Orchard owners, farms and golf courses keep asking us for an electric tracked mowing robot, so nobody has to walk behind a mower on steep, wet ground. It's driven from a 2.4 GHz handset or steers itself by satellite. Count on 150 a year, at no more than 9,000 euros each to build, tooling included.

It has to cut 800 mm wide, at heights from 30 to 180 mm, set from the handset. I want at least 4 km/h, slopes of 30 degrees, and two hours' mowing from a 48 V battery, since customers own 48 V chargers. Keep it under 300 kg, 1,550 mm long and 1,400 mm wide for the trailer, and under 900 mm high for low branches. Greenkeepers want less than 12 kPa on the turf. At the lowest cut it must ride over 40 mm humps without digging in.

For safety, blade tips stay below the 96 m/s limit, and the blades stand still within 2 seconds of hitting the stop button. If it runs into something going forward, blades and forward drive must cut out. It lives outdoors in rain, dust and wet clippings. The navigation people have settled on two 122 mm antennas with 5/8-11 threads and TNC sockets; they need a clear sky and at least 700 mm between centres.

The designer's answer:

**What the slope and the turf ask for**

I size the drives and running gear at the 300 kg limit. On 30 degrees the weight pulls back with 300 × 9.81 × 0.5 = 1,470 N. Rolling resistance, taken as a tenth of the load on the ground, adds 255 N, so the tracks must push 1,730 N together. In a turn on the slope one track may have to do it alone.

For the running gear I take half the machine, 1,470 N, on a single wheel pair as the static case. Shocks may treble that, which also covers the weight on the lower track across a slope. The side load on its wheels there is to be tested.

Tracks 155 mm wide with 1,040 mm between first and last axle press on the turf with 2,943 / (2 × 155 × 1,040) = 9.1 kPa. At 100 mm wide they would reach 14 kPa and miss the target.

**Where the deck goes, and how many rotors**

A deck ahead of the tracks could mow right up to a wall. But the tracks are 1,364 mm long and the deck 491 mm, and the sum breaks the 1,550 mm limit. The deck therefore hangs between the tracks, which leaves 220 mm uncut on each side.

I want each rotor directly on its motor, without belts or gears. At 5,000 rpm a single 800 mm rotor has a tip speed of 209 m/s, and two of 410 mm reach 107 m/s. Three of 280 mm run at 73 m/s. They stand 260 mm apart across the machine, so their paths overlap by 20 mm, and a 135 mm stagger keeps 13 mm between the tip circles. Each has a sealed 750 W motor and two swinging blades of wear steel.

The deck is 3 mm steel folded down on four sides. Its steel reaches 5 mm below the blades at front and rear and 10 mm at the sides.

**Raised sprockets, motors across the body**

With the sprocket at wheel height, a 130 mm motor would hang 97 mm above the ground. I raise the sprocket axis to 549 mm, so each track becomes a triangle and the motors lie above the belly pan. Each motor and reducer reaches 375 mm inward, which leaves 134 mm between the two.

Each 2 kW servo gives 6.4 N m at 3,000 rpm. Through a 30:1 planetary reducer at 90% that is 173 N m, or 1,290 N on a ten-tooth sprocket of 134 mm pitch radius. The slope needs 115 N m a side. A one-track turn needs 231 N m, which falls to the motor's short peak of 397 N m. The reducer is rated 230 N m, with 460 N m at peak.

The sprocket overhangs, so its shaft has two 6008 bearings of its own, 44 mm apart, and the reducer carries torque only. The outer bearing sees 1.95 times the load on the sprocket. A tight spot is the output key: at the full peak it bears 397 / 0.0125 / (3 × 32) = 330 MPa, so peaks must stay short.

**Wheels that straddle the guide horns**

A 50 × 4 mm square tube runs down the middle of each track, with a wheel disc on either side. Three fixed C45 axles pass through it and a fourth sits ahead of it; each disc turns on two sealed 6204 bearings. In the static case an axle sees about 35 MPa at its cross hole.

There are sixteen discs in a machine, 2,400 a year. Turned from solid, each would start as 5.3 kg of aluminium, 85 kg a machine. This is the one place where the cost aim pays for a casting die, so the discs are die-cast in A380.

The front axle rides on a slide inside the beam. It draws back 45 mm to fit the endless track and goes forward 15 mm as the track stretches. A preloaded spring lets it recoil over a stone, at an estimated 4.5 kN still to be tested. A sleeve stops it after 11 mm, to keep the track from jumping a tooth.

**One actuator for the whole deck**

Two actuators would have to be kept in step to hold the deck level. Instead, four 340 mm arms on two cross shafts carry it, and two tie rods make the shafts turn together. One self-locking 2,500 N actuator turns the front shaft through 150 mm levers.

A deck of about 30 kg needs at most 300 × 326 / 144 = 680 N. Cutting heights from 20 to 200 mm use 97 mm of the 100 mm stroke. If the deck jams, the front shaft sees 375 N m of torsion, or 105 MPa in its 28 × 5 mm tube. Bending between lever and bearing adds about 165 MPa; together that is some 250 MPa, so the shaft is S355.

The actuator pushes at the end of two slots, so a hump met going forward can lift the deck freely. At the lowest cut it can rise about 90 mm on two ramped skids.

**Frame and covers without press tools**

At 150 a year I keep to sawn tube, laser-cut sheet and turned bar. The frame is welded from 40 × 3 and 30 × 3 mm square tube. Most covers are 2 mm aluminium; the slotted end cover is steel. Edges that a hand meets are broken by 0.3 mm, which is bench work.

The contact edge sits on a bar of the 30 mm tube, 1,240 mm long. The track slides go in from the front, so the bar is bolted on after them, by two lugs between the towing brackets. If both tracks push with their rated 2,580 N on its very end, it sees about 310 MPa at the hole for the edge's lead, so it is S355. A knock there at full speed brings 0.5 × 300 × 1.4² = 290 J; how much the bar takes unbent has to be worked out, then tested.

**Power, heat and cables**

At a budgeted mean draw of 1,100 W, 48 V × 50 Ah lasts 2.2 hours. The track and cutter motors at rated output take 6,250 W, or 130 A before losses, behind a 150 A fuse. With losses the drives may draw 2 × 45 + 3 × 19 = 147 A, and the converter uses up the rest, so the controller must cap them lower.

The battery sits on a 3 mm aluminium tray over the deck. The tray bends down into a bulkhead that carries the five motor drives and acts as their heat sink. Two fans move air through the bay, and a sheet floor keeps clippings out except at the slots for the lift.

Deck cables pass glands and hang in loops long enough for the stroke. Antenna leads stay clipped to the hood and unplug under its hatch.

**Assembly and service**

Welded frame first, then lift shafts, floor, tray and drives, then the deck from below. Track frames, wheels, pan, walls and gear motors follow, then the tracks. The battery, the covers and the bumper bar go on last.

The hatch gives access to the brake releases for towing. The end cover hangs on two hooks once its four screws are out. Each blade carrier comes off from below by four screws.

**Check against the brief**

- Cut width 800 mm: met. Height 30 to 180 mm: met, with 20 to 200.
- Speed 4 km/h: met; 100 rpm × 0.84 m is 5.0 km/h.
- Slope of 30 degrees: drive force met straight up, with 115 of 173 N m a side. It won't tip backward: its centre of mass, 414 mm ahead of the rear axle, would have to lie 414 / tan 30° = 717 mm up in a 774 mm machine. Turns there need the motors' short peak; they and the grip on wet grass are to be tested.
- Two hours: not shown. The 2.2 hours empty the battery on a guessed draw; in tall grass it must stay under 1,200 W, or the battery must grow. Whether customers' chargers suit LiFePO4 has to be checked.
- Mass 300 kg: the specification mass is 265 kg, but the parts as drawn add up to nearly 300 kg. Where weight can come off has to be worked out before release. To be weighed.
- Width 1,240 of 1,400 and height 774 of 900 mm: met. Length: met, 1,449 of 1,550 mm. The moved wheels, below, would make it 1,549 mm; a welded frame varies by more than that last 1 mm, so they must move slightly less.
- Ground pressure: met on average, at 9.1 of 12 kPa, but missed at the rear. The centre of mass, estimated at 576 mm forward, lies 106 mm behind the middle of the contact, so the rear sees 9.1 × (1 + 6 × 106 / 1,040) = 15 kPa. The rear wheels must move just under 100 mm back: 8.3 × (1 + 6 × 56 / 1,140) = 11 kPa. The loop grows by 117 mm, so the tracks need one more 84 mm link and the sprockets must sit 25 mm lower; the stiffer turning, and 2.5 teeth in mesh instead of 3, are to be tested. The 11 kPa rests on the estimated centre of mass, so a machine must be weighed at both ends before such tracks are ordered.
- Humps of 40 mm: met going forward under the skids, whose front ramps reach 49 mm above the ground at the 20 mm cut. The rear ramps reach only 38 mm, and in reverse a hump pushes the deck against its trailing arms instead of lifting it, so below the 50 mm cut the deck would dig in. Before either track runs backward, as one does in a turn on the spot, the controller must therefore raise the deck to the 60 mm cut, and hold that track until the actuator's position sensor shows it. This takes up to three seconds. The skids then stand 60 − 10 = 50 mm up and clear the hump, so this is then met in reverse too. A narrow hump between the skids meets the front skirt 15 mm up, so this is missed there. A skid there would flatten the grass before the blades, so a question to the buyer: may such ground be mown at 60 mm?
- Tip speed: met at 73 of 96 m/s. Blade stop: 0.003 kg m² × 524 / 1.4 = 1.1 of 2 s on estimated inertia, to be tested.
- Front contact: met over the full width for an obstacle that crosses the edge's height, 177 to 213 mm above the ground. What lies lower or hangs higher isn't felt, so this is missed there; how low and how tall an edge can be without catching on banks and tall grass has to be worked out. An edge that ends between the tracks would miss an obstacle that meets only a track, so edge and bar span all 1,240 mm. The bar starts at 1,384 mm, 5 mm ahead of the fully extended tracks. With the rear wheels moved, 1,550 − 100 − 1,379 = 71 mm remains there, so the edge is only 35 mm deep on its 30 mm bar. It clears the foot of a 30-degree bank by 50 mm.
- Antennas: met, 814 mm apart for the 700 asked, and their tops above everything else.
- Handset and satellite steering: the units are in the model, but the controller's software has yet to be written.
- Rain and dust: not shown, since the bay breathes through open slots and the controller board there isn't sealed. It needs a sealed box or the slots need baffles, to be tested in spray.
- 9,000 euros: not costed; parts and tooling must be priced before release. Cast wheels, direct-driven rotors, one actuator and tool-free sheet work serve it.

The hood's skirts pass the tracks with only 7 mm to spare, so a bent skirt will rub. Its hem must be stiffened or its flare reduced.

The model below doesn't have the longer tracks yet. I hold its release for them, and their weight must be saved elsewhere.

design.py (build123d, millimetres) builds the pieces and their assembly, and ends with product, the parts list, where each made piece names the folder of its shop programs. Its other words: bodies: what moves as one, the first standing still; joins: how the copies of a body hold; joints: a tree, each at 0 in the pose drawn; stops: copies that meet at the end of a range; loops: pins that close a linkage; couples: gears, screws, belts and cables; rolls: how it runs on the floor; cables: drawn only; order: each copy with the way it comes from, and how far; show: about six seconds of the product at work; along: threaded on before the wire is fixed; carries: the load of its use; yearly: how many are made in a year; spec: the ratings, loads, sizes and flows of such a product; drives: what moves each axis. Part 1 of 4:

FILE: design.py
"""Tracked electric mowing robot: 1240 wide, 800 cut. x to the right, y forward from the rear of the tracks, z up."""
import math

from build123d import *


SIDES = (-1, 1)  # left, right
X, Y, Z = Vector(1, 0, 0), Vector(0, 1, 0), Vector(0, 0, 1)
ON_BASE = (Align.CENTER, Align.CENTER, Align.MIN)
HANGING = (Align.CENTER, Align.CENTER, Align.MAX)
PITCH = {3: 0.5, 4: 0.7, 5: 0.8, 6: 1, 8: 1.25, 10: 1.5, 16: 2}  # metric coarse threads
CLEAR = {3: 3.2, 4: 4.5, 5: 5.5, 6: 6.6, 8: 9, 10: 11, 16: 17}  # clearance holes
CLINCH = {4: (5.4, 7.9, 2), 5: (6.4, 8.7, 2), 6: (8.7, 11, 4)}  # self-clinching nuts: hole, body, height
RIVET_NUT_HOLE, RIVET_NUT_SINK, RIVET_NUT_L, RIVET_NUT_THREAD = 9, 10, 14.5, 6.5  # M6 blind rivet nut with a reduced head, sunk flush
SLIP = 0.04  # comes off a shaft that slips into a bored hole
EDGE_BREAK = 0.3  # brushed onto the cut edges of the sheets that a hand meets


def sin(degrees):
    return math.sin(math.radians(degrees))


def cos(degrees):
    return math.cos(math.radians(degrees))


def tan(degrees):
    return math.tan(math.radians(degrees))


# Tracks
WIDTH = 1240
TRACK_W, LINK, LINKS = 155, 84, 40
CARCASS, LUG_H, SQUEEZE = 19, 15, 0.8  # the wheels press that far into the rubber
WINDOW_L, WINDOW_W = 44, 16  # for the sprocket's teeth, between the steel cores
HORN_H, HORN_IN, HORN_OUT = 24, 10, 25  # guide horns
TRACK_X = (WIDTH - TRACK_W) / 2
TRACK_PHASE = -15  # from where the upper run meets the sprocket to the first window
WHEEL_R = 128
AXLE_Z = WHEEL_R + CARCASS + LUG_H
SPROCKET_Y, SPROCKET_Z = 180, 549
TEETH, SPROCKET_T, TOOTH_H, TOOTH_ROOT, TOOTH_TIP = 10, 12, 17, 36, 16
PITCH_R = TEETH * LINK / (2 * math.pi)
RISE = SPROCKET_Z - AXLE_Z
SPAN = (LINKS - TEETH) * LINK - math.hypot(SPROCKET_Y - AXLE_Z, RISE) - (SPROCKET_Y - AXLE_Z)
IDLER_Y = SPROCKET_Y + (SPAN**2 - RISE**2) / (2 * SPAN)  # where the loop comes tight
AXLES_Y = (AXLE_Z, 476, 836, IDLER_Y)
UPPER_RUN = math.degrees(math.atan2(IDLER_Y - SPROCKET_Y, RISE))  # direction of the upper run's outward normal

# Wheels: a disc on each side of the guide horns
WHEEL_IN = 27  # track's middle to the hub's inner face
HUB_L, HUB_R, HUB_STEP, HUB_BORE = 36, 27.5, 6, 40
RIM_FROM, RIM_TO, RIM_T = 2, 38, 5
WEB_FROM, WEB_TO, PARTING, DRAFT = 31, 35, 33, 1.5
RIBS, RIB_T, RIB_FROM = 8, 3, 11
WEB_HOLE, WEB_HOLE_R = 10, 85
WHEEL_BEARING = (20, 47, 14)  # 6204-2RS
WHEEL_SEAT, AXLE_SEAT = WHEEL_BEARING[1] - 0.02, WHEEL_BEARING[0] - 0.02  # M7 grips the ring that turns; g6 lets the wheel slide off
WHEEL_CLIP, WHEEL_CLIP_FORM = (19, 1.2, 1.3), (2.6, 4, 4, 2, 3.6)  # DIN 471 for 20: groove, thickness, groove's width; back, lug's height and width, hole, gap
CAP_D, CAP_T, CAP_SCREW_R, CAP_RECESS, CAP_BOSS = 72, 5, 30.5, 2.5, 25
AXLE_D, AXLE_TIP = 25, 3
WHEEL_SEAL = (AXLE_D - SLIP, HUB_BORE, 5)  # double lip, between the beam and the first bearing
AXLE_FLAT, AXLE_FLAT_W, KEEPER_D, KEEPER_L, KEEPER_HOLE = 11, 16, 12, 16, 12.1  # a shoulder screw stands on the flat, in the beam's wall
SEAT_FROM = WHEEL_IN + HUB_STEP
SEAT_TO = SEAT_FROM + 2 * WHEEL_BEARING[2]

# Track beams and tensioners
BEAM, TUBE, TIE = (50, 4, 6), (40, 3, 5), (30, 3, 5)  # square tubes: size, wall, corner radius
BEAM_FROM, BEAM_TO = 128, 1090
SLIDE_FROM, SLIDE_TO, TAKE_UP = 930, 1230, (-45, 15)
STOP_Y, STOP_SLOT, WELD_NUT, WELD_NUT_HOLE = 1040, 9, (14, 6.5, 0.9), 10.5  # DIN 929 M8: across flats, height, collar; the hole that centres it
WEAR_W, WEAR_L, WEAR_T = 28, 170, 0.5  # a strip on each face of the slide leaves room for its glue and for the scatter of two raw tubes
ROD_Z, ROD_FROM, ROD_L = 215, 927, 345
LUG_T, LUG_R, LUG_FOOT, BEAM_LUG_Y, SLIDE_LUG_Y = 15, 25, 30, 962, SLIDE_TO  # the slide's lug shuts the tube's end, and is welded all round
SPRING_D, SPRING_WIRE, SPRING_COILS, SPRING_L, SPRING_FREE = 52, 10, 12, 165, 204  # stays seated under rated torque in reverse, and under the brake
RECOIL, STOP_SLEEVE = 11, (18.9, 26.9)  # the sleeve guides the spring, and stops it before the track is slack enough to jump a tooth
ROD_NUT = (14.8, 4.8)  # M16: height, and nylon insert
SPRING_WASHER_D, SPRING_WASHER_T = 50, 6
FLANGE_W, FLANGE_H, FLANGE_T, PAD_T, FLANGE_BOLTS = 54, 116, 10, 12, (26, 84)

# Main frame
FRAME_X = 442  # outer faces
POST_X = FRAME_X - TUBE[0] / 2
INSIDE_X = FRAME_X - TUBE[0]
CROSS_Y = (319, 1006)
RAIL_Z = 345
RAIL_TOP = RAIL_Z + TUBE[0] / 2
POSTS_Y, POST_TOP = (85, CROSS_Y[0], 810), 658
PANEL_Y = POSTS_Y[0] + TUBE[0] / 2  # front faces of the rear posts
BULKHEAD_Y = CROSS_Y[0] + TUBE[0] / 2
NOSE_Y = 1300
TRAY_Z, MID_TIE_Z = 430, 405
TIE_HOLES = (-220, -80, 80, 220)
CROSS_HOLES = (-360, -120, 120, 360)
WALL_SCREWS_RAIL, WALL_SCREWS_POST, WALL_SCREWS_REAR = (500, 960, 1250), (450, 580), (320, 580)
BOW_W, BOW_T, BOW_SCREW_Z, BOW_FOOT_Z = 30, 6, 640, 629
VENT = 5
BUMPER_Z, BRACKET_T, BRACKET_TOP, BRACKET_FOOT, TOW_EYE, TOW_EYE_AT = 195, 10, 120, 50, 30, (38, 85)  # the eye lies that far behind the nose and under the rail
BUMPER_Y, BUMPER_BOLTS, BAR_PORT = 1414, (-42, -16), (12, 8)  # the bar's front face, which keeps its back 5 ahead of the tracks at full stretch; its bolts, from the nose; the lead's holes, rear and front
EDGE_H, EDGE_DEPTH, EDGE_RAIL, EDGE_HOLES = 36, 35, 4, (-480, -160, 160, 480)  # the contact edge on the bumper bar

# Track drives. Lengths run outward from the drive plate's outer face.
PLATE_T, PLATE_H = 10, 140
GEAR_RATIO, MOTOR_TORQUE, MOTOR_RPM, GEAR_EFFICIENCY = 30, 6.4, 3000, 0.9
GEAR_D, GEAR_L, ADAPTER_L = 115, 120, 45
GEAR_SPIGOT, GEAR_PCD, GEAR_SHAFT, GEAR_SHAFT_L, GEAR_KEY = 80, 100, 25, 55, (8, 7, 40, 4, 3.3)  # DIN 6885: b, h, l, depth in shaft and hub
SERVO, SERVO_SPIGOT, SERVO_PCD, SERVO_SHAFT, SERVO_SHAFT_L = 130, 110, 145, 22, 55  # 130 mm servo flange
SERVO_FLANGE, SERVO_BODY, SERVO_L, SERVO_PLUGS = 14, 150, 200, (110, 186)  # brake and encoder sockets, behind the flange's face
SERVO_PHASES, SERVO_BOX, SERVO_GLANDS, SERVO_SOCKETS, RELEASE_AT, RELEASE_R = (28, 45, 62), 88, 100, 80, 156, 135  # terminal box, and the brake's hand release
PLUG_THREAD, PLUG_GRIP, PLUG_D, PLUG_L = 23, 10, 26, 45  # M23 x 1 connectors
SMALL_KEY = (6, 6, 32, 3.5, 2.8)
SERVO_AT = -(PLATE_T + GEAR_L + ADAPTER_L)
HOUSING_D, HOUSING_L, HOUSING_FLANGE, HOUSING_FLANGE_T, HOUSING_PILOT = 82, 78, 124, 12, 3
SHAFT_BEARING, SHAFT_SEAT = (40, 68, 15), 66  # two 6008: the outer is held against the shoulders at SHAFT_SEAT
INNER_BEARING_AT, SPACER = 7, (40.3, 48.3)  # the inner floats in the housing; a length of pipe parts their inner rings
HEAD_ROOM = 17  # the housing's flange clears the reducer's screws, which clock it
SHAFT_JOURNAL = SHAFT_BEARING[0] + 0.02  # m6 grips the ring that turns; the housing is H7
SHAFT_CLIP, BORE_CLIP = (37.5, 1.75, 1.85), (71, 2.5, 2.65)  # DIN 471 for 40, DIN 472 for 68
SHAFT_CLIP_FORM = (4.4, 6, 5, 2.5, 5.6)
SEAL = (45, 62, 8)
SPROCKET_AT = TRACK_X - FRAME_X - SPROCKET_T / 2
SHAFT_FROM, SHAFT_FLANGE, SHAFT_FLANGE_T, SHAFT_PILOT, SHAFT_PILOT_L = 2, 80, 14, 40, 10
SHAFT_RELIEF, SHAFT_RELIEF_FROM, SPROCKET_PCD = 33, 70, 62

# Deck and cutters
CUT_W, ROTOR_R, STAGGER = 800, 140, 135
CUT, CUT_RANGE = 110, (20, 200)
DECK_T, DECK_GAP, LIP_GAP, DECK_SIDE, DECK_LIP, BLADE_DROP = 3, 10, 35, 80, 75, 70  # steel reaches below the blades all round
DECK_W = CUT_W + 2 * (DECK_GAP + DECK_T)
DECK_L = 2 * ROTOR_R + STAGGER + 2 * (LIP_GAP + DECK_T)
SKID_W, SKID_T, SKID_L, SKID_RAMP, SKID_RAMPS = 25, 5, 480, 35, (45, 65)  # soles flush with the side skirts; rear and front ramp
ROTORS = [(ROTOR_R - CUT_W / 2, STAGGER / 2), (0, -STAGGER / 2), (CUT_W / 2 - ROTOR_R, STAGGER / 2)]
CUTTER_RPM, CUTTER_TORQUE = 5000, 1.4
CUTTER_D, CUTTER_H, CUTTER_PCD, CUTTER_SPIGOT, CUTTER_SHAFT = 110, 85, 90, 50, 19
CUTTER_COLLAR, CUTTER_SHAFT_END, CUTTER_SOCKET_Z, CUTTER_SOCKET_R = 16, 64, 55, 70  # below and above the deck's top
CUP_D, CUP_BORE, CUP_H, HUB_PILOT, HUB_PCD = 62, 54, 10, 32, 47
BLADE_R, BLADE_W, BLADE_T, BLADE_PLAY, BEVEL, LAND = 85, 36, 3, 0.5, 25, 0.4
BLADE_HOLE, HUB_WASHER_D = 8.2, 30
CARRIER_T, BUSH_D, BUSH_FLANGE, BUSH_FLANGE_T = 4, 14, 24, 3
CARRIER_DROP = BLADE_DROP - BLADE_T - BLADE_PLAY  # deck's top to the carrier's underside
FLAP_H, FLAP_T, FLAP_TOP, FLAP_SCREW_DROP, STRIP_W, STRIP_T, STRIP_R = 44, 4, 12, 55, 20, 2, 3  # 12 hang free, too little to reach a blade

# Deck lift
BLOCK_H, BLOCK_BOLTS, BLOCK_FOOT, BLOCK_ACCESS = 36.5, 105, 15, 18  # UCP205; its screws go in through the rail's underside
RING_D, RING_L, RING_SHORT, GRUB_AT, GRUB_TURNS = 33.7, 34.1, 14.3, 29, (-60, 60)  # its inner ring and grub screws
LIFT_Y, LIFT_Z = (708, 1108), RAIL_TOP + BLOCK_H
LIFT_TUBE, LIFT_WALL, LIFT_L, LIFT_SEAT, LIFT_SEAT_L, WELD_PLAY = 28, 5, 876, 25, 37, 0.3
ARM, CRANK, LEVER, LINK_T, TAB_T, EYE_R, BOSS_R = 340, 100, 150, 8, 6, 16, 24
PIN_RISE, RIB_X, RIB_H = 35, 330, 16
PIN_D, PIN_BUSH, PIN_SHOULDER, BUSH_LIP = 12, 14, 10, 1
DECK_Z = CUT + BLADE_DROP
ARM_DROP = LIFT_Z - DECK_Z - PIN_RISE
ARM_REACH = math.sqrt(ARM**2 - ARM_DROP**2)
PIVOTS = LIFT_Y[1] - LIFT_Y[0]
DECK_AHEAD, UP_STOP = 50, 228  # the deck's middle, ahead of that of its pins; the cutting height at which its ribs meet the rear shaft
DECK_Y = LIFT_Y[0] - ARM_REACH + PIVOTS / 2 + DECK_AHEAD
CRANK_X = RIB_X + BUSH_LIP
TIE_ROD_X = CRANK_X + LINK_T + BUSH_LIP
RAM_X, RAM_Y, RAM_Z, RAM_SHORT, RAM_PIN, RAM_EYE, RAM_ROD = 280, 783, 546, 270, 10, 30, 25
RAM_HOLE, RAM_NECK, RAM_MOTOR, RAM_SLOT = 10.2, 26, 46, 8.2
FLOAT, FLOAT_SLOT, LEVER_GAP = 55, 16.3, 41  # the actuator pushes at the end of two slots, so the ground can lift the deck by 80 or more, short of UP_STOP
FLOAT_BUSH, FLOAT_BUSH_L, FLOAT_COLLAR, FLOAT_COLLAR_T = 16, 12.5, 24, 5  # one on each side of the rod's eye runs in a slot
FLOAT_PIN_L = RAM_EYE + 2 * FLOAT_BUSH_L
LEVERS_X = [RAM_X + s * (LEVER_GAP + TAB_T) / 2 for s in SIDES]
TAB_FOOT, TAB_LEG = 70, 24  # the tab straddles its tie
RAM_WAY = Vector(0, LIFT_Y[1] - RAM_Y, LIFT_Z + LEVER - RAM_Z)

# End cover: half outlines as (x, height)
SKIN = 2
COVER_Y = 30
COVER = [(277, 188), (438, 266), (438, 652), (328, 713)]  # its top leaves room under the hood to lift it off its hooks
RECESS = [(117, 249), (164, 287), (144, 618), (104, 665)]
RECESS_BEVEL, RECESS_DEPTH, RECESS_GAP = 26, 20, 0.4
SLOT_X, SLOT_PITCH, SLOT_W = 203, 32, 11
SLOTS = [(450, 378)] * 5 + [(455, 310), (435, 200)]  # middle and length, outward
PANEL_SLOT_Z, PANEL_SLOT_PITCH, PANEL_SLOT_W, PANEL_SLOTS = 460, 34, 12, (253, 253, 196, 139)
FASTENER_X, FASTENERS_Z = SLOT_X + 1.5 * SLOT_PITCH, (293, 612)
COVER_BOSS_D, COVER_BOSS_THREAD = 20, 18
COVER_BOSS_L = PANEL_Y - TIE[0] - COVER_Y - SKIN
SILL_Z = FASTENERS_Z[0] - TIE[0] / 2
HOOK_X, HOOK_T, HOOK_H, HOOK_BARB = 170, 4, 14, 4.5  # unscrewed, the cover hangs on the upper tie until it is lifted off

# Hood, walls and belly
HOOD_Y, HOOD_Z, CROWN_X, EAVE_X, SKIRT_Z = 10, 720, 337, 447, 500
SHOULDER, FLARE = 28, 4
HOOD_SCREW_X, AXLE_NOTCH = 368, 134
KNEE_Y, RAKE, BROW, FRONT_LAP = 1040, 40, 8, 40  # sloping nose
NOSE_Z = HOOD_Z - SKIN - (NOSE_Y + SKIN - KNEE_Y) * tan(RAKE)
FRONT_SCREWS = [(x, KNEE_Y - FRONT_LAP / 2 - 3) for x in (-250, 0, 250)]
WALL_FROM, WALL_TO, WALL_FLANGE = 262, 650, 22
PAN_Y, PAN_T = 185, 2
PAN_Z = AXLE_Z - TUBE[0] / 2
HATCH_Y, HATCH_W, HATCH_L, HATCH_T, HATCH_R, HATCH_RIM, HATCH_EDGE = 505, 380, 320, 3, 10, 25, 7.5
FOAM_T, FOAM_GAP, GASKET_W, HATCH_STANDOFF = 6, 4, 10, 7.1  # closed-cell foam, squeezed by a third
HATCH_WINDOW = (HATCH_W - 2 * HATCH_RIM, HATCH_L - 2 * HATCH_RIM, 15)
GASKET = (HATCH_WINDOW[0] + 2 * GASKET_W, HATCH_WINDOW[1] + 2 * GASKET_W, HATCH_WINDOW[2] + GASKET_W)
HATCH_SCREWS = [(u * (HATCH_W / 2 - HATCH_EDGE), v * (HATCH_L / 2 - HATCH_EDGE)) for u, v in [(k / 3, s) for k in (-3, -1, 1, 3) for s in SIDES] + [(s, 0) for s in SIDES]]
BUTTON_Y, BUTTON_HOLE, BUTTON_TRAVEL, BUTTON_DEEP = 560, 16.2, 4, 28  # 16 mm panel button
AERIAL_X, AERIAL_Y, AERIAL_Z, AERIAL_D, AERIAL_H, AERIAL_RIM, AERIAL_PLUG = 407, 200, 722, 122, 52, (26, 38), 35
MAST_D, MAST_THREAD, MAST_PITCH, MAST_THREAD_L, MAST_RELIEF = 28, 15.875, 25.4 / 11, 18, (12.5, 5)  # 5/8-11 UNC
MAST_SCREWS = [(-4, -7), (-4, 7)]
MAST_NUT = (23.8, 9.5)  # locks the antenna with its socket forward
COAX_D, TNC_D, TNC_DROP, TNC_TAIL, GROMMET_AT = 5, 11.1, 14.5, 20, (397, 360)  # the angled plug's lead lies that far under the antenna
RADIO_D, RADIO_H, RADIO_STUD, RADIO_STUD_L, RADIO_DOWN = 48, 50, 16, 14, 80  # aerials for the handset and for 4G, on the nose
DOUBLER, DOUBLER_T = (56, 120, 8), 3  # spreads a knock on the antenna over the hood
MAST_FOOT_Z = HOOD_Z - (AERIAL_X - CROWN_X) * tan(SHOULDER)
MAST_L = AERIAL_Z - MAST_FOOT_Z - MAST_NUT[1] - MAST_RELIEF[1]
MAST_TOP = AERIAL_Z - MAST_FOOT_Z + MAST_THREAD_L

# Electrical bay
TRAY_T, TRAY_X, TRAY_LIP = 3, 260, 22
TRAY_TOP = TRAY_Z + TRAY_T
FLOOR_T, FLOOR_X, FLOOR_HEM, FLOOR_LIPS, NOSE_SCREW_Z = 1.5, INSIDE_X - 1, 361, (34, 24), 414  # the floor shuts the bay off from the mowing space
FLOOR_Z, FLOOR_WINDOW = TRAY_Z - FLOOR_T, (500, 360, 790)  # its underside; the window that the tray covers: width, rear, front
ARM_SLOT, LEVER_SLOT, TAB_SLOT = (14, -48, 48), (12, -74, 44), (8, -42, 32)  # width, rear and front end, from the shaft or tie; the fans' air leaves by them
FLOOR_PORT, FLOOR_CLIPS, CHARGE_CLIP = (-290, 1240), (700, 1000), (12, 930)  # for the bumper's lead and the charging lead
BATTERY, BATTERY_Y, BATTERY_POSTS, MAT_T, MAT_R = (420, 200, 190), 655, 180, 3, 5
BATTERY_TOP = TRAY_TOP + MAT_T + BATTERY[2]
STRAP_X, STRAP_W, STRAP_T, STRAP_FOOT, STRAP_PLAY = 120, 30, 3, 32, 1
CHARGE_PORT, CHARGE_PORT_AT = (30, 56, 20), (-60, 14)  # on the battery's front face
STRAP_TOP, STRAP_LEG = BATTERY[1] + 2 * (STRAP_PLAY - STRAP_T), BATTERY[2] + MAT_T + FOAM_GAP - 3 * STRAP_T  # between the bends
STRAP_SCREW = STRAP_TOP / 2 + 3 * STRAP_T + STRAP_FOOT / 2
CUSHION = (STRAP_W, 40, 3)
CHOCK_L, CHOCK_H, CHOCK_SCREWS, CHOCK_SLOT = 80, 24, [(20, -25), (20, 25)], 12  # slid up to the battery's ends, then tightened
FAN, FAN_T, FAN_HOLES, FAN_X, FAN_Z = 80, 25, 71.5, 356, 470
PANEL_PORTS = [(s * 190, z) for s in SIDES for z in (375, 455)]
CUTTER_DRIVES_X, CUTTER_PORT_Z = (-130, 0, 130), 355
DECK_CABLE_D, GLAND_D, GLAND_HOLE, GLAND_THREAD, GLAND_H, GLAND_NUT = 9, 20, 20.2, 8, 27, (26, 6)  # M20 x 1.5
LEAD_D, CABLE_D, CLIP_WALL, CLIP_LEGS, CLIP_W = 10, 6, 2.3, 1.8, 12  # battery leads; antenna and lift cables; their P-clips
LEAD_X, COAX_X, TRAY_CLIP = 225, 300, (200, 360)
HOOD_CLIPS, HOOD_CLIP, HOOD_CLIP_DROP = (-290, -120, 0, 290), 16, 4  # the antenna leads stay with the hood, and unplug under the hatch
BOARD, BOARD_T, BOARD_HOLES, BOARD_AT, STANDOFF_H = (160, 90), 1.6, (150, 80), (-110, 440), 10
BOARD_PLUGS = {"supply": -44, "stop": -33, "contactor": -22, "left brake": -11, "right brake": 0, "fans": 11, "lift": 23, "drives": 40}  # along the rear edge
BOARD_SOCKETS = {"bumper": -4, "navigation": 10, "receiver": 38}  # along the front edge
MICRO_FIT, NANO_FIT = (3, 3, 4.32), (2.5, 1.7, 5.68)  # Molex sockets: pitch, the pegs' holes, and how far these lie outside PLUG_ROW
# Series, rows, columns and the span of the pegs. Each lead fits its own socket only; the two brakes are alike.
SOCKETS = {
    "supply": (MICRO_FIT, 1, 2, 0), "stop": (MICRO_FIT, 2, 2, 0), "contactor": (NANO_FIT, 1, 2, 2.5), "left brake": (MICRO_FIT, 2, 1, 0), "right brake": (MICRO_FIT, 2, 1, 0),
    "fans": (NANO_FIT, 2, 2, 2.5), "lift": (MICRO_FIT, 2, 3, 0), "drives": (MICRO_FIT, 2, 4, 4.7),
    "bumper": (NANO_FIT, 1, 3, 5), "navigation": (MICRO_FIT, 1, 4, 4.7), "receiver": (MICRO_FIT, 1, 3, 0),
}
LUG_L = 36  # the minus lead's lug
PLUG_ROW, LEAD_Z = 36, STANDOFF_H + BOARD_T + 4
BOX, BOX_FOOT, BOX_EAR = (180, 130, 44), 20, 104
# Bought units on sheet: width, height, depth, and their tapped M5 holes
UNITS = {
    "Servo drive": (120, 180, 55, [(x, y) for x in (-45, 45) for y in (-75, 75)]),
    "Cutter drive": (100, 120, 45, [(0, -45), (0, 45)]),
    "Converter": (160, 76, 36, [(-60, 0), (60, 0)]),
    "Contactor": (76, 50, 44, [(-28, 0), (28, 0)]),
    "Distribution block": (100, 86, 42, [(-35, 0), (35, 0)]),
    "Brake chopper": (160, 60, 30, [(-65, 0), (65, 0)]),
    "Converter fuse": (50, 24, 40, [(-15, 0), (15, 0)]),
    "Charge fuse": (50, 24, 40, [(-15, 0), (15, 0)]),
    "Navigation unit": (130, 90, 40, [(-50, 0), (50, 0)]),
    "Receiver": (56, 34, 20, [(-18, 0), (18, 0)]),
    "Isolator": (70, 70, 45, [(-27, 0), (27, 0)]),
    "Charge socket": (64, 44, 35, [(-25, 0), (25, 0)]),
}
# Keyed terminal plugs and aerial sockets on the units' fronts, and on the servo drives' tops: place, width and height
TERMINAL_L, TOP_TERMINAL_L, TOP_TERMINAL_OUT = 18, 14, 41
TERMINALS = {
    "Servo drive": {"supply": (0, 30, 64, 24), "CAN in": (-28, -70, 18, 12), "CAN out": (28, -70, 18, 12)},
    "Cutter drive": {"motor": (0, 37, 44, 16), "supply": (0, 0, 28, 16), "CAN in": (-28, -40, 18, 12), "CAN out": (28, -40, 18, 12)},
    "Navigation unit": {"left antenna": (-20, -20, 9, 9), "right antenna": (20, -20, 9, 9), "4G": (40, 25, 9, 9)},
    "Receiver": {"aerial": (0, 5, 9, 9)},
}
TOP_TERMINALS = {"Servo drive": [(-48, 16), (0, 64), (48, 16)]}  # inputs and set-up, the motor's phases, encoder
ON_PANEL = {"Converter": [(0, 550)], "Contactor": [(0, 465)], "Distribution block": [(0, 378)], "Converter fuse": [(-85, 425)], "Brake chopper": [(310, 350)]}
ON_BULKHEAD = {"Servo drive": [(-300, 285), (300, 285)], "Cutter drive": [(x, 255) for x in CUTTER_DRIVES_X]}
ON_TRAY = {"Navigation unit": [(150, 440)], "Receiver": [(40, 520)], "Charge fuse": [(0, 776)]}
ON_NOSE = {"Isolator": [(-180, 170)], "Charge socket": [(120, 170)]}  # across, and down the slope
NOSE_PORT = 32


def put(origin, z=Z, x=None):
    """A place whose z and x axes point as given."""
    return Location(Plane(origin, x_dir=x or (Y if abs(z.X) > 0.99 else X), z_dir=z))


def ring(radius, count, start=0):
    return [(radius * cos(start + k * 360 / count), radius * sin(start + k * 360 / count)) for k in range(count)]


def grid(across, along):
    return [(s * across / 2, k * along / 2) for s in SIDES for k in SIDES]


def whole(half):
    """A symmetric outline, anticlockwise, from its right half."""
    return half + [(-x, y) for x, y in reversed(half)]


def unit_holes(group):
    return [(x + u, y + v) for name, spots in group.items() for x, y in spots for u, v in UNITS[name][3]]


def clip_reach(d):
    """From a P-clip's cable to its screw."""
    return d / 2 + 7.5


def lift_angle(cut):
    return math.degrees(math.asin((ARM_DROP + CUT - cut) / ARM) - math.asin(ARM_DROP / ARM))


def ram_travel(cut):
    angle = lift_angle(cut)
    return math.hypot(LIFT_Y[1] - LEVER * sin(angle) - RAM_Y, LIFT_Z + LEVER * cos(angle) - RAM_Z) - RAM_WAY.length


# Features that several pieces share. Each acts on the part that is being built.
def turned(profile):
    with BuildSketch(Plane.XZ) as section:
        Polygon(*profile, align=None)
    revolve(section.sketch, Axis.Z)


def square_tube(section, start, end):
    size, wall, radius = section
    with BuildSketch(Plane.XY.offset(start)) as outline:
        RectangleRounded(size, size, radius)
        RectangleRounded(size - 2 * wall, size - 2 * wall, radius - wall, mode=Mode.SUBTRACT)
    extrude(outline.sketch, end - start)


def tube_holes(section, side, d, spots, through=False):
    with Locations(*[put(side * section[0] / 2 + Z * z, side) for z in spots]):
        Cylinder(d / 2, section[0] if through else section[1] + 3, align=HANGING, mode=Mode.SUBTRACT)


def rivet_nut_holes(section, side, spots):
    with Locations(*[put(side * section[0] / 2 + Z * z, side) for z in spots]):
        CounterSinkHole(RIVET_NUT_HOLE / 2, RIVET_NUT_SINK / 2, section[1] + 3, 90)


def sheet_holes(plane, thickness, d, spots):
    with Locations(*[plane.location * Pos(*spot, thickness / 2) for spot in spots]):
        Cylinder(d / 2, thickness + 1, mode=Mode.SUBTRACT)


def tapped_holes(d, depth, places):
    """Blind holes down the -z of each place, drilled three pitches past the thread."""
    core, floor = (d - PITCH[d]) / 2, depth + 3 * PITCH[d]
    with BuildSketch(Plane.XZ) as section:
        Polygon((0, 0), (0, -floor - core / tan(59)), (core, -floor), (core, -depth), (d / 2, -depth), (d / 2, 0), align=None)
    hole = Solid.revolve(section.sketch.face(), 360, Axis.Z)
    add([place * hole for place in places], mode=Mode.SUBTRACT)


def keyseat(shaft, key, middle):
    with BuildSketch(Plane((shaft / 2 - key[3], 0, middle), x_dir=Z, z_dir=X)) as seat:
        SlotOverall(key[2], key[0])
    extrude(seat.sketch, key[1], mode=Mode.SUBTRACT)


def keyway(bore, key, start, end):
    with Locations((0, 0, start)):
        Box(bore / 2 + key[4], key[0], end - start, align=(Align.MIN, Align.CENTER, Align.MIN), mode=Mode.SUBTRACT)


def panel(plane, outline, thickness):
    with BuildSketch(plane) as flat:
        Polygon(*outline, align=None)
    extrude(flat.sketch, thickness, dir=plane.z_dir)


def fold(plane, a, b, angle, thickness):
    """A bend from the edge a-b of a sheet on plane, with the metal to the right of it; the inside radius is one thickness and a
    positive angle folds up. Returns the next flange's plane: origin at a, x along the bend, y away from it."""
    a, b = plane.from_local_coords(a), plane.from_local_coords(b)
    up, along = plane.z_dir, (b - a).normalized()
    axis = Axis(a + up * (2 * thickness if angle > 0 else -thickness), along * math.copysign(1, angle))
    edge = Face(Wire.make_polygon([a, b, b + up * thickness, a + up * thickness]))
    revolve(edge, axis, abs(angle))
    turn = Axis((0, 0, 0), axis.direction)
    return Plane(axis.position + (a - axis.position).rotate(turn, abs(angle)), x_dir=along, z_dir=up.rotate(turn, abs(angle)))


def flange(plane, a, b, angle, length, thickness):
    """A bend and a plain flange of that straight length. Returns the flange's plane."""
    leg, width = fold(plane, a, b, angle, thickness), math.dist(a, b)
    panel(leg, [(0, 0), (width, 0), (width, length), (0, length)], thickness)
    return leg


def cut_edges(part, thickness):
    """Where a sheet's two faces meet its outline, slots and windows at a square corner. Round holes and the corners' reliefs are left out."""
    normals = {}
    for face in part.faces():
        for edge in face.edges():
            normals.setdefault(edge, []).append(face.normal_at(edge @ 0.5))
    square = [edge for edge, ways in normals.items() if not edge.is_closed and abs(ways[0].dot(ways[-1])) < 0.01]
    return [edge for edge in square if edge.geom_type != GeomType.LINE or edge.length > thickness + 0.01]


def setback(angle, thickness):
    """From the outer faces' corner to where the bend begins."""
    return 2 * thickness * tan(angle / 2)


def strap_outline(a, radius_a, b, radius_b):
    """Two circles and the web between their tangents."""
    a, b = Vector(*a), Vector(*b)
    lean = math.degrees(math.acos((radius_a - radius_b) / (b - a).length))
    ways = [(b - a).normalized().rotate(Axis.Z, s * lean) for s in SIDES]
    with BuildSketch(mode=Mode.PRIVATE) as outline:
        for centre, radius in ((a, radius_a), (b, radius_b)):
            with Locations(centre):
                Circle(radius)
        Polygon(a + ways[0] * radius_a, b + ways[0] * radius_b, b + ways[1] * radius_b, a + ways[1] * radius_a, align=None)
    return outline.sketch


# ---- Main frame
def make_cross_tube():
    with BuildPart() as tube:
        square_tube(TUBE, -FRAME_X, FRAME_X)
        rivet_nut_holes(TUBE, X, CROSS_HOLES)  # bulkhead
        rivet_nut_holes(TUBE, -Y, CROSS_HOLES)  # belly pan
    return tube.part


LEG_L = RAIL_Z - AXLE_Z - TUBE[0]
OUTRIGGER_L = TRACK_X - BEAM[0] / 2 - FRAME_X - PAD_T - FLANGE_T


def make_leg():
    with BuildPart() as leg:
        square_tube(TUBE, 0, LEG_L)
        tube_holes(TUBE, -X, VENT, [TUBE[0] / 2])
    return leg.part


def make_rail():
    with BuildPart() as rail:
        square_tube(TUBE, 0, NOSE_Y - PANEL_Y)
        for s in SIDES:  # both walls, so that one rail serves either side
            rivet_nut_holes(TUBE, Y * s, [y - PANEL_Y for y in WALL_SCREWS_RAIL])
        for side, d in ((X, CLEAR[10]), (-X, BLOCK_ACCESS)):
            tube_holes(TUBE, side, d, [y + s * BLOCK_BOLTS / 2 - PANEL_Y for y in LIFT_Y for s in SIDES])
    return rail.part


def post(foot, wall_screws):
    with BuildPart() as tube:
        square_tube(TUBE, 0, POST_TOP - foot)
        rivet_nut_holes(TUBE, X, [z - foot for z in wall_screws])
        rivet_nut_holes(TUBE, -X, [BOW_SCREW_Z - foot])
    return tube.part


def make_post():
    return post(RAIL_TOP, WALL_SCREWS_POST)


def make_rear_post():
    return post(SILL_Z, WALL_SCREWS_REAR)


def make_tie():
    with BuildPart() as tie:
        square_tube(TIE, -INSIDE_X, INSIDE_X)
        rivet_nut_holes(TIE, X, TIE_HOLES)
    return tie.part


def make_sill():
    with BuildPart() as sill:
        add(make_tie())
        rivet_nut_holes(TIE, -Y, CROSS_HOLES)  # belly pan
    return sill.part


def make_drive_plate():
    with BuildPart() as plate:
        with BuildSketch():
            with Locations((PANEL_Y - SPROCKET_Y, 0)):
                Rectangle(POSTS_Y[1] - POSTS_Y[0] - TUBE[0], PLATE_H, align=(Align.MIN, Align.CENTER))
            Circle(GEAR_SPIGOT / 2, mode=Mode.SUBTRACT)
            with Locations(*ring(GEAR_PCD / 2, 4, 45)):
                Circle(CLEAR[10] / 2, mode=Mode.SUBTRACT)  # reducer
            with Locations(*ring(GEAR_PCD / 2, 4)):
                Circle(8 / 2, mode=Mode.SUBTRACT)  # axle housing
        extrude(amount=PLATE_T)
    return plate.part


def bolting_plate(thickness, hole, vent):
    with BuildPart() as plate:
        with BuildSketch():
            RectangleRounded(FLANGE_W, FLANGE_H, 8)
            with Locations(*grid(*FLANGE_BOLTS)):
                Circle(hole / 2, mode=Mode.SUBTRACT)
            Circle(vent / 2, mode=Mode.SUBTRACT)
        extrude(amount=thickness)
    return plate.part


def make_frame_pad():
    return bolting_plate(PAD_T, 10, PAD_T)


def make_cover_boss():
    with BuildPart() as boss:
        Cylinder(COVER_BOSS_D / 2, COVER_BOSS_L, align=ON_BASE)
        chamfer(boss.edges().sort_by(Axis.Z)[-1], 0.5)
        tapped_holes(8, COVER_BOSS_THREAD, [Pos(0, 0, COVER_BOSS_L)])
    return boss.part


def make_actuator_tab():
    tie_y, top = POSTS_Y[2] - RAM_Y, FLOOR_Z - RAM_Z
    with BuildPart() as tab:
        with BuildSketch():
            add(strap_outline((0, 0), RAM_EYE / 2 - 2, (tie_y - 5, top), TAB_FOOT / 2))
            with Locations((tie_y - 5, top)):
                Rectangle(2 * TAB_FOOT, TAB_FOOT, align=(Align.CENTER, Align.MAX), mode=Mode.SUBTRACT)
                Rectangle(TAB_FOOT, TAB_LEG, align=(Align.CENTER, Align.MAX))
            with Locations((tie_y, top)):
                Rectangle(TIE[0] + 2 * WELD_PLAY, TIE[0], align=(Align.CENTER, Align.MAX), mode=Mode.SUBTRACT)
            Circle(RAM_HOLE / 2, mode=Mode.SUBTRACT)
        extrude(amount=TAB_T / 2, both=True)
    return tab.part


def make_bumper_bracket():
    drop = RAIL_Z - TUBE[0] / 2 - BUMPER_Z + TIE[0] / 2 + 5
    with BuildPart() as bracket:
        with BuildSketch() as plate:
            Polygon((0, 0), (-BRACKET_TOP, 0), (-BRACKET_FOOT, -drop), (0, -drop), align=None)
            fillet(plate.vertices().group_by(Axis.Y)[0], 5)
            with Locations((-TOW_EYE_AT[0], -TOW_EYE_AT[1])):
                Circle(TOW_EYE / 2, mode=Mode.SUBTRACT)  # for towing and lashing
            with Locations(*[(y, BUMPER_Z - RAIL_Z + TUBE[0] / 2) for y in BUMPER_BOLTS]):
                Circle(CLEAR[10] / 2, mode=Mode.SUBTRACT)
        extrude(amount=BRACKET_T / 2, both=True)
    return bracket.part


def make_bumper_bar():
    with BuildPart() as bar:
        square_tube(TIE, -WIDTH / 2, WIDTH / 2)
        rivet_nut_holes(TIE, X, EDGE_HOLES)
        for side, d in zip((-X, X), BAR_PORT):  # the contact edge's lead
            tube_holes(TIE, side, d, [FLOOR_PORT[0]])
    return bar.part


def make_bumper_lug():
    rear, front, half = BUMPER_BOLTS[0] - 16, BUMPER_Y - TIE[0] - NOSE_Y, TIE[0] / 2
    with BuildPart() as lug:
        with BuildSketch():
            Polygon((rear, -half), (front, -half), (front, half), (rear, half), align=None)
            with Locations(*[(y, 0) for y in BUMPER_BOLTS]):
                Circle(CLEAR[10] / 2, mode=Mode.SUBTRACT)
        extrude(amount=BRACKET_T / 2, both=True)
    return lug.part


def make_contact_edge():
    with BuildPart() as edge:
        with BuildSketch(Plane.YZ) as section:
            Rectangle(EDGE_H, EDGE_DEPTH, align=(Align.CENTER, Align.MIN))
            fillet(section.vertices().group_by(Axis.Y)[-1], EDGE_H / 2 - 1)
        extrude(amount=WIDTH / 2, both=True)
        with Locations(*[(x, 0, EDGE_DEPTH) for x in EDGE_HOLES]):
            CounterBoreHole(CLEAR[6] / 2, 6, EDGE_DEPTH - EDGE_RAIL)
    return edge.part


def on_shoulder(x, y, side=1):
    """A place on the hood's shoulder: z out of it, x down the slope."""
    return put((side * x, y, HOOD_Z - (x - CROWN_X) * tan(SHOULDER)), Vector(side * sin(SHOULDER), 0, cos(SHOULDER)), Vector(side * cos(SHOULDER), 0, -sin(SHOULDER)))


def make_hood_bow():
    crown = CROWN_X - SKIN * tan(SHOULDER / 2)  # the hood's underside
    slope = (INSIDE_X - crown) / cos(SHOULDER)
    flat, shoulder = crown - setback(SHOULDER, BOW_T), slope - setback(SHOULDER, BOW_T) - setback(90 - SHOULDER, BOW_T)
    leg = HOOD_Z - SKIN - slope * sin(SHOULDER) - setback(90 - SHOULDER, BOW_T) - BOW_FOOT_Z
    top = Plane.XY.offset(-SKIN - BOW_T)
    with BuildPart() as bow:
        panel(top, whole([(flat, -BOW_W / 2), (flat, BOW_W / 2)]), BOW_T)
        for s in SIDES:
            roof = flange(top, (s * flat, s * BOW_W / 2), (s * flat, -s * BOW_W / 2), -SHOULDER, shoulder, BOW_T)
            foot = flange(roof, (0, shoulder), (BOW_W, shoulder), SHOULDER - 90, leg, BOW_T)
            sheet_holes(Plane(Pos(0, 0, -HOOD_Z) * on_shoulder(HOOD_SCREW_X, 0, s)).offset(-SKIN - BOW_T), BOW_T, 6, [(0, 0)])
            sheet_holes(foot, BOW_T, CLEAR[6], [(BOW_W / 2, leg - BOW_SCREW_Z + BOW_FOOT_Z)])
            sheet_holes(top, BOW_T, 5, [(s * x, 0) for x in (BATTERY_POSTS - clip_reach(LEAD_D), LEAD_X + clip_reach(LEAD_D), COAX_X + clip_reach(CABLE_D))])
    return bow.part


# ---- Running gear
def on_track(distance):
    """A place on the track's inner face, that far along its cords from the first window: x along it, z outward."""
    centres = [Vector(SPROCKET_Y, SPROCKET_Z), Vector(AXLE_Z, AXLE_Z), Vector(IDLER_Y, AXLE_Z)]
    normals = [UPPER_RUN, 180 - math.degrees(math.atan2(SPROCKET_Y - AXLE_Z, RISE)), 270, UPPER_RUN + 360]
    left = (distance + TRACK_PHASE) % (LINKS * LINK)
    for k, centre in enumerate(centres):
        arc, run = math.radians(normals[k + 1] - normals[k]) * PITCH_R, (centres[(k + 1) % 3] - centre).length
        if left <= arc + run or k == 2:
            angle = normals[k] + math.degrees(min(left, arc) / PITCH_R)
            out, along = Vector(cos(angle), sin(angle)), Vector(-sin(angle), cos(angle))
            return put(centre + out * WHEEL_R + along * max(left - arc, 0), out, along)
        left -= arc + run


def make_track():
    edge = TRACK_W / 2
    with BuildPart() as lug:
        for z, outline in ((CARCASS - 4, [(-33, 10), (33, 10), (36, 36), (28, 52), (28, edge - 0.5), (-33, edge - 0.5)]),
                           (CARCASS + LUG_H, [(-23, 13), (22, 13), (25, 34), (17, 50), (17, edge - 11), (-23, edge - 11)])):
            with BuildSketch(Plane.XY.offset(z)):
                Polygon(*outline, align=None)
        loft(ruled=True)
    with BuildPart() as horns:
        with BuildSketch(Plane.XZ.offset(HORN_IN)):
            Polygon((-16, 3), (-6, -HORN_H), (6, -HORN_H), (16, 3), align=None)
        extrude(amount=HORN_OUT - HORN_IN)
        mirror(about=Plane.XZ)
    with BuildSketch() as wheels:
        Polygon((SPROCKET_Y, SPROCKET_Z), (AXLE_Z, AXLE_Z), (IDLER_Y, AXLE_Z), align=None)
    inner, outer, tread = (offset(wheels.sketch, WHEEL_R + h) for h in (-SQUEEZE, CARCASS, CARCASS + LUG_H))
    with BuildPart() as track:
        extrude(outer - inner, edge, both=True)
        add([on_track(k * LINK - s * LINK / 4) * Rot(0, 0, 90 - 90 * s) * lug.part for k in range(LINKS) for s in SIDES])
        extrude(tread, TRACK_W, both=True, mode=Mode.INTERSECT)
        add([on_track((k + 0.5) * LINK) * horns.part for k in range(LINKS)])
        with Locations(*[on_track(k * LINK) for k in range(LINKS)]):
            Box(WINDOW_L, WINDOW_W, 2 * (CARCASS + LUG_H), mode=Mode.SUBTRACT)
    return track.part


def make_track_beam():
    with BuildPart() as beam:
        square_tube(BEAM, 0, BEAM_TO - BEAM_FROM)
        tube_holes(BEAM, Y, AXLE_D, [y - BEAM_FROM for y in AXLES_Y[:3]], through=True)
        tube_holes(BEAM, X, KEEPER_HOLE, [y - BEAM_FROM for y in AXLES_Y[:3]])
        tube_holes(BEAM, -X, WELD_NUT_HOLE, [STOP_Y - BEAM_FROM])
    return beam.part


def make_outrigger():
    with BuildPart() as tube:
        square_tube(TUBE, 0, OUTRIGGER_L)
    return tube.part


def make_outrigger_flange():
    return bolting_plate(FLANGE_T, CLEAR[10], FLANGE_T)


SLOT_ENDS = (STOP_Y - SLIDE_FROM - TAKE_UP[1] + (STOP_SLOT - 8) / 2, STOP_Y - SLIDE_FROM - TAKE_UP[0] - (STOP_SLOT - 8) / 2)


def make_slide():
    with BuildPart() as slide:
        square_tube(TUBE, 0, SLIDE_TO - SLIDE_FROM)
        tube_holes(TUBE, Y, AXLE_D, [IDLER_Y - SLIDE_FROM], through=True)
        tube_holes(TUBE, -X, KEEPER_HOLE, [IDLER_Y - SLIDE_FROM])  # underneath, clear of the spring
        with BuildSketch(Plane((-TUBE[0] / 2, 0, sum(SLOT_ENDS) / 2), x_dir=Z, z_dir=X)):
            SlotCenterToCenter(SLOT_ENDS[1] - SLOT_ENDS[0], STOP_SLOT)
        extrude(amount=2 * TUBE[1], mode=Mode.SUBTRACT)
    return slide.part


def make_wear_strip():
    with BuildPart() as strip:
        with BuildSketch():
            RectangleRounded(WEAR_L, WEAR_W, 4, align=(Align.MIN, Align.CENTER))
            with Locations((sum(SLOT_ENDS) / 2, 0)):
                SlotCenterToCenter(SLOT_ENDS[1] - SLOT_ENDS[0], STOP_SLOT + 2, mode=Mode.SUBTRACT)  # for the stop screw, or for grease
        extrude(amount=WEAR_T)
    return strip.part


def tension_lug(height, foot):
    with BuildPart() as lug:
        with BuildSketch():
            Circle(LUG_R)
            Polygon((-LUG_R, 0), (-foot / 2, -height), (foot / 2, -height), (LUG_R, 0), align=None)
            Circle(CLEAR[16] / 2, mode=Mode.SUBTRACT)
        extrude(amount=LUG_T)
    return lug.part


def make_beam_lug():
    return tension_lug(ROD_Z - AXLE_Z - BEAM[0] / 2, LUG_FOOT)


def make_slide_lug():
    return tension_lug(ROD_Z - AXLE_Z + LUG_R, 2 * LUG_R)


def make_recoil_spring():
    return sleeve(SPRING_D - 2 * SPRING_WIRE, SPRING_D, SPRING_L)


def make_stop_sleeve():
    return sleeve(*STOP_SLEEVE, SPRING_L - RECOIL)


def make_spring_washer():
    return sleeve(CLEAR[16], SPRING_WASHER_D, SPRING_WASHER_T)


def make_axle():
    seat, middle, tip, (groove, _, slot) = AXLE_SEAT / 2, (AXLE_D - SLIP) / 2, SEAT_TO + AXLE_TIP, WHEEL_CLIP
    with BuildPart() as axle:
        turned([(0, 0), (middle, 0), (middle, SEAT_FROM - 0.5), (middle - 0.5, SEAT_FROM), (seat, SEAT_FROM), (seat, SEAT_TO), (groove / 2, SEAT_TO),
                (groove / 2, SEAT_TO + slot), (seat, SEAT_TO + slot), (seat, tip - 0.5), (seat - 0.5, tip), (0, tip)])
        mirror(about=Plane.XY)
        with Locations((AXLE_FLAT, 0, 0)):
            Box(AXLE_D, AXLE_D, AXLE_FLAT_W, align=(Align.MIN, Align.CENTER, Align.CENTER), mode=Mode.SUBTRACT)
        Cylinder(5, 2 * AXLE_D, rotation=(0, 90, 0), mode=Mode.SUBTRACT)
    return axle.part


CAP_SCREWS = ring(CAP_SCREW_R, 4)


def wheel_disc(hub_face, bore):
    """The die-cast disc, with its hub's face at that height and these corners of its bore, from the face down."""
    lean, inside = tan(DRAFT), WHEEL_R - RIM_T
    with BuildPart() as disc:
        with BuildSketch(Plane.XZ) as section:
            Polygon((HUB_R - WEB_FROM * lean, 0), (HUB_R, WEB_FROM), (inside - 0.5, WEB_FROM), (inside - 0.5 + (WEB_FROM - RIM_FROM) * lean, RIM_FROM),
                    (WHEEL_R - (PARTING - RIM_FROM) * lean, RIM_FROM), (WHEEL_R, PARTING), (WHEEL_R - (RIM_TO - PARTING) * lean, RIM_TO), (inside, RIM_TO), (inside - 2, WEB_TO),
                    (CAP_D / 2 + 4, WEB_TO), (CAP_D / 2 + 4 - (hub_face - WEB_TO), hub_face), *bore, align=None)
            fillet(section.vertices().filter_by_position(Axis.Y, WEB_FROM - 0.1, WEB_TO + 0.1).filter_by(lambda v: v.X < WHEEL_R - 1), 1.5)
        revolve(axis=Axis.Z)
        with BuildSketch(Plane.XY.offset(WEB_FROM + 1)):
            with PolarLocations((HUB_R + inside) / 2, RIBS, 180 / RIBS):
                Rectangle(inside - HUB_R + 5, RIB_T + 0.6)
        extrude(amount=RIB_FROM - WEB_FROM - 1, taper=1)
        fillet(disc.edges(Select.NEW), 1)
        with Locations(*[(x, y, CAP_BOSS) for x, y in CAP_SCREWS]):
            Cone(5, 5.3, WEB_FROM - CAP_BOSS + 1, align=ON_BASE)
        fillet(disc.edges(Select.NEW), 0.8)
        with Locations(*[(x, y, PARTING) for x, y in ring(WEB_HOLE_R, RIBS)]):
            Cylinder(WEB_HOLE / 2, 10, mode=Mode.SUBTRACT)
    return disc.part


def make_wheel():
    seat = WHEEL_SEAT / 2
    with BuildPart() as wheel:
        add(wheel_disc(HUB_L, [(seat + 0.5, HUB_L), (seat, HUB_L - 0.5), (seat, HUB_STEP), (HUB_BORE / 2 + 0.4, HUB_STEP), (HUB_BORE / 2, HUB_STEP - 0.7), (HUB_BORE / 2, 0)]))
        sheet_holes(Plane.XY.offset(CAP_BOSS), HUB_L - CAP_BOSS, 5, CAP_SCREWS)
    return wheel.part


CAP_SPIGOT = HUB_L - HUB_STEP - 2 * WHEEL_BEARING[2]

def make_hub_cap():
    spigot = WHEEL_BEARING[1] / 2 - 0.1
    with BuildPart() as cap:
        turned([(0, CAP_RECESS), (HUB_BORE / 2, CAP_RECESS), (HUB_BORE / 2, -CAP_SPIGOT), (spigot - 0.4, -CAP_SPIGOT), (spigot, 0.4 - CAP_SPIGOT), (spigot, 0),
                (CAP_D / 2, 0), (CAP_D / 2, CAP_T - 0.8), (CAP_D / 2 - 0.8, CAP_T), (0, CAP_T)])
        sheet_holes(Plane.XY, CAP_T, CLEAR[5], CAP_SCREWS)
    return cap.part


# ---- Track drive
def make_sprocket():
    root = math.sqrt(WHEEL_R**2 - (TOOTH_ROOT / 2) ** 2)
    with BuildPart() as sprocket:
        with BuildSketch() as plate:
            Circle(WHEEL_R)
            with PolarLocations(0, TEETH):
                Polygon((root, -TOOTH_ROOT / 2), (WHEEL_R + TOOTH_H, -TOOTH_TIP / 2), (WHEEL_R + TOOTH_H, TOOTH_TIP / 2), (root, TOOTH_ROOT / 2), align=None)
            fillet([v for v in plate.vertices() if abs(v.Y) > 0.01], 6)
            with PolarLocations(80, TEETH // 2):
                Circle(29, mode=Mode.SUBTRACT)
            with Locations(*ring(SPROCKET_PCD / 2, 6)):
                Circle(CLEAR[8] / 2, mode=Mode.SUBTRACT)
            Circle(SHAFT_PILOT / 2, mode=Mode.SUBTRACT)
        extrude(amount=SPROCKET_T)
    return sprocket.part


BEARING_AT = SHAFT_SEAT - SHAFT_BEARING[2]
SHAFT_END = SPROCKET_AT + SHAFT_PILOT_L
SHAFT_PILOT_D = SHAFT_PILOT - 0.3


def make_drive_shaft():
    seat, land, pilot, bore, (groove, _, slot) = SHAFT_JOURNAL / 2, SEAL[0] / 2, SHAFT_PILOT_D / 2, GEAR_SHAFT / 2, SHAFT_CLIP
    back = SPROCKET_AT - SHAFT_FLANGE_T
    with BuildPart() as shaft:
        turned([(bore, SHAFT_FROM + 0.5), (bore + 0.5, SHAFT_FROM), (seat - 1, SHAFT_FROM), (seat, SHAFT_FROM + 1), (seat, INNER_BEARING_AT - slot), (groove / 2, INNER_BEARING_AT - slot),
                (groove / 2, INNER_BEARING_AT), (seat, INNER_BEARING_AT), (seat, SHAFT_SEAT), (land - 0.5, SHAFT_SEAT), (land, SHAFT_SEAT + 1.5), (land, back), (SHAFT_FLANGE / 2, back),
                (SHAFT_FLANGE / 2, SPROCKET_AT), (pilot, SPROCKET_AT), (pilot, SHAFT_END - 0.5), (pilot - 0.5, SHAFT_END), (SHAFT_RELIEF / 2, SHAFT_END),
                (SHAFT_RELIEF / 2, SHAFT_RELIEF_FROM), (bore, SHAFT_RELIEF_FROM)])
        keyway(GEAR_SHAFT, GEAR_KEY, SHAFT_FROM, SHAFT_RELIEF_FROM)
        sheet_holes(Plane.XY.offset(back), SHAFT_FLANGE_T, 8, ring(SPROCKET_PCD / 2, 6))
    return shaft.part


SPACER_L = BEARING_AT - INNER_BEARING_AT - SHAFT_BEARING[2]


def make_bearing_spacer():
    return sleeve(*SPACER, SPACER_L)


def make_axle_housing():
    seat, seal, pilot, barrel, (groove, _, slot) = SHAFT_BEARING[1] / 2, SEAL[1] / 2, (GEAR_SPIGOT - SLIP) / 2, HOUSING_D / 2, BORE_CLIP
    with BuildPart() as housing:
        turned([(seat, 1 - HOUSING_PILOT), (seat + 1, -HOUSING_PILOT), (pilot - 0.5, -HOUSING_PILOT), (pilot, 0.5 - HOUSING_PILOT), (pilot, 0), (HOUSING_FLANGE / 2, 0),
                (HOUSING_FLANGE / 2, HOUSING_FLANGE_T), (barrel, HOUSING_FLANGE_T), (barrel, HOUSING_L - 1), (barrel - 1, HOUSING_L), (seal + 0.5, HOUSING_L), (seal, HOUSING_L - 1.5),
                (seal, SHAFT_SEAT), (seat, SHAFT_SEAT), (seat, BEARING_AT), (groove / 2, BEARING_AT), (groove / 2, BEARING_AT - slot), (seat, BEARING_AT - slot)])
        sheet_holes(Plane.XY, HOUSING_FLANGE_T, CLEAR[8], ring(GEAR_PCD / 2, 4))
        sheet_holes(Plane.XY, HOUSING_FLANGE_T, HEAD_ROOM, ring(GEAR_PCD / 2, 4, 45))
    return housing.part


GEAR_CORE, GEAR_SPLIT, GEAR_THREAD = 40, -60, 20


def make_reducer_case():
    with BuildPart() as case:
        with Locations((0, 0, -PLATE_T)):
            Cylinder(GEAR_D / 2, GEAR_L, align=HANGING)
            Cylinder((GEAR_SPIGOT - SLIP) / 2, PLATE_T - HOUSING_PILOT - 0.5, align=ON_BASE)
        chamfer(case.edges().sort_by(Axis.Z)[-1], 0.8)
        with BuildSketch(Plane.XY.offset(SERVO_AT)):
            RectangleRounded(SERVO, SERVO, 12)
        extrude(amount=ADAPTER_L)
        Cylinder(GEAR_CORE / 2 + 0.05, -SERVO_AT, align=HANGING, mode=Mode.SUBTRACT)
        with Locations((0, 0, SERVO_AT)):
            Cylinder(SERVO_SPIGOT / 2, 6, align=ON_BASE, mode=Mode.SUBTRACT)
        tapped_holes(10, GEAR_THREAD, [Pos(x, y, -PLATE_T) for x, y in ring(GEAR_PCD / 2, 4, 45)])
        tapped_holes(8, GEAR_THREAD, [put((x, y, SERVO_AT), -Z) for x, y in ring(SERVO_PCD / 2, 4, 45)])
    return case.part


GEAR_KEY_AT = GEAR_SHAFT_L - PLATE_T - GEAR_KEY[2] / 2 - 3
SERVO_KEY_AT = SERVO_SHAFT_L - SMALL_KEY[2] / 2 - 4


def make_reducer_output():
    shaft, end = (GEAR_SHAFT - SLIP) / 2, GEAR_SHAFT_L - PLATE_T
    with BuildPart() as output:
        turned([(0, GEAR_SPLIT), (GEAR_CORE / 2, GEAR_SPLIT), (GEAR_CORE / 2, -HOUSING_PILOT), (shaft, -HOUSING_PILOT), (shaft, end - 1), (shaft - 1, end), (0, end)])
        keyseat(GEAR_SHAFT, GEAR_KEY, GEAR_KEY_AT)
    return output.part


def make_reducer_input():
    start, floor = SERVO_AT + 5, SERVO_AT + SERVO_SHAFT_L + 2
    with BuildPart() as sun:
        turned([(SERVO_SHAFT / 2, start), (GEAR_CORE / 2, start), (GEAR_CORE / 2, GEAR_SPLIT - 0.5), (0, GEAR_SPLIT - 0.5), (0, floor), (SERVO_SHAFT / 2, floor)])
        keyway(SERVO_SHAFT, SMALL_KEY, start, floor)
    return sun.part


def make_servo_motor():
    with BuildPart() as motor:
        with BuildSketch():
            RectangleRounded(SERVO, SERVO, 12)
            with Locations(*ring(SERVO_PCD / 2, 4, 45)):
                Circle(CLEAR[8] / 2, mode=Mode.SUBTRACT)
        extrude(amount=-SERVO_FLANGE)
        with BuildSketch():
            RegularPolygon(SERVO / 2 - 2, 8, major_radius=False, rotation=22.5)
        extrude(amount=-SERVO_BODY)
        Cylinder(SERVO_SPIGOT / 2, SERVO_L, align=HANGING)  # brake and encoder cover
        Cylinder((SERVO_SPIGOT - SLIP) / 2, 5, align=ON_BASE)
        with Locations(put((0, 0, -SERVO_PHASES[1]), X)):
            Box(44, 54, SERVO_BOX, align=ON_BASE)  # terminal box
        with Locations(*[put((0, 0, -z), X) for z in SERVO_PHASES]):
            Cylinder(7.5, SERVO_GLANDS, align=ON_BASE)  # a gland for each phase
        with Locations(*[put((0, 0, -z), X) for z in SERVO_PLUGS]):
            Cylinder(PLUG_THREAD / 2, SERVO_SOCKETS, align=ON_BASE)
        with Locations(put((0, 0, -RELEASE_AT), X)):  # the lever latches the brake open, for towing
            Cylinder(4, RELEASE_R, align=ON_BASE)
        with Locations(put((RELEASE_R, 0, -RELEASE_AT), X)):
            Cylinder(8, 30, align=HANGING)
        with Locations((0, 0, 5)):
            Cylinder(15.05, SERVO_BODY + 5, align=HANGING, mode=Mode.SUBTRACT)
    return motor.part


def make_servo_rotor():
    shaft = (SERVO_SHAFT - SLIP) / 2
    with BuildPart() as rotor:
        turned([(0, 0.5 - SERVO_BODY), (15, 0.5 - SERVO_BODY), (15, 5), (shaft, 5), (shaft, SERVO_SHAFT_L - 1), (shaft - 1, SERVO_SHAFT_L), (0, SERVO_SHAFT_L)])
        keyseat(SERVO_SHAFT, SMALL_KEY, SERVO_KEY_AT)
    return rotor.part


def make_shaft_seal(size):
    shaft, bore, width = size[0] / 2, size[1] / 2, size[2]
    with BuildPart() as seal:
        turned([(shaft, 0.3), (shaft + 2, 0), (bore - 0.6, 0), (bore, 0.8), (bore, width - 0.8), (bore - 0.6, width), (bore - 2.2, width), (bore - 2.2, 2.2), (shaft + 3, 2.2),
                (shaft + 3, width - 0.5), (shaft + 1.8, width - 0.5), (shaft, width - 2.2), (shaft + 1.5, 2.2), (shaft, 0.9)])
    return seal.part


def make_shaft_plug():
    with BuildPart() as plug:
        turned([(0, 1.5), (0, 0), (SHAFT_RELIEF / 2 - 1.5, 0), (SHAFT_RELIEF / 2 - 1.5, -9), (SHAFT_RELIEF / 2 - 0.3, -9), (SHAFT_RELIEF / 2 + 0.35, -7), (SHAFT_RELIEF / 2 + 0.35, 0), (SHAFT_RELIEF / 2 + 2, 0), (SHAFT_RELIEF / 2 + 2, 1.5)])
    return plug.part


# ---- Deck lift
def make_lift_shaft():
    bore, seat, outside, end = LIFT_TUBE / 2 - LIFT_WALL, (LIFT_SEAT - SLIP) / 2, LIFT_TUBE / 2, LIFT_L / 2
    with BuildPart() as shaft:
        turned([(bore, 0), (outside, 0), (outside, end - LIFT_SEAT_L), (seat, end - LIFT_SEAT_L), (seat, end - 1), (seat - 1, end), (bore, end)])
        mirror(about=Plane.XY)
    return shaft.part


def make_bell_crank():
    pin = (-ARM_REACH, -ARM_DROP)
    with BuildPart() as crank:
        with BuildSketch():
            add(strap_outline((0, 0), BOSS_R, pin, EYE_R))
            add(strap_outline((0, 0), BOSS_R, (0, CRANK), EYE_R))
        extrude(amount=LINK_T / 2, both=True)
        for d, spot in ((LIFT_TUBE + WELD_PLAY, (0, 0)), (PIN_BUSH, pin), (10, (0, CRANK))):
            sheet_holes(Plane.XY.offset(-LINK_T / 2), LINK_T, d, [spot])
    return crank.part


def make_lift_lever():
    ends = [(0, LEVER), (-FLOAT, LEVER)]
    with BuildPart() as lever:
        with BuildSketch():
            for end in ends:
                add(strap_outline((0, 0), BOSS_R, end, EYE_R))
            Polygon((0, 0), *ends, align=None)
            with Locations((-FLOAT / 2, LEVER)):
                Rectangle(FLOAT, 2 * EYE_R)
                SlotOverall(FLOAT + FLOAT_BUSH, FLOAT_SLOT, mode=Mode.SUBTRACT)
            Circle((LIFT_TUBE + WELD_PLAY) / 2, mode=Mode.SUBTRACT)
        extrude(amount=TAB_T / 2, both=True)
    return lever.part
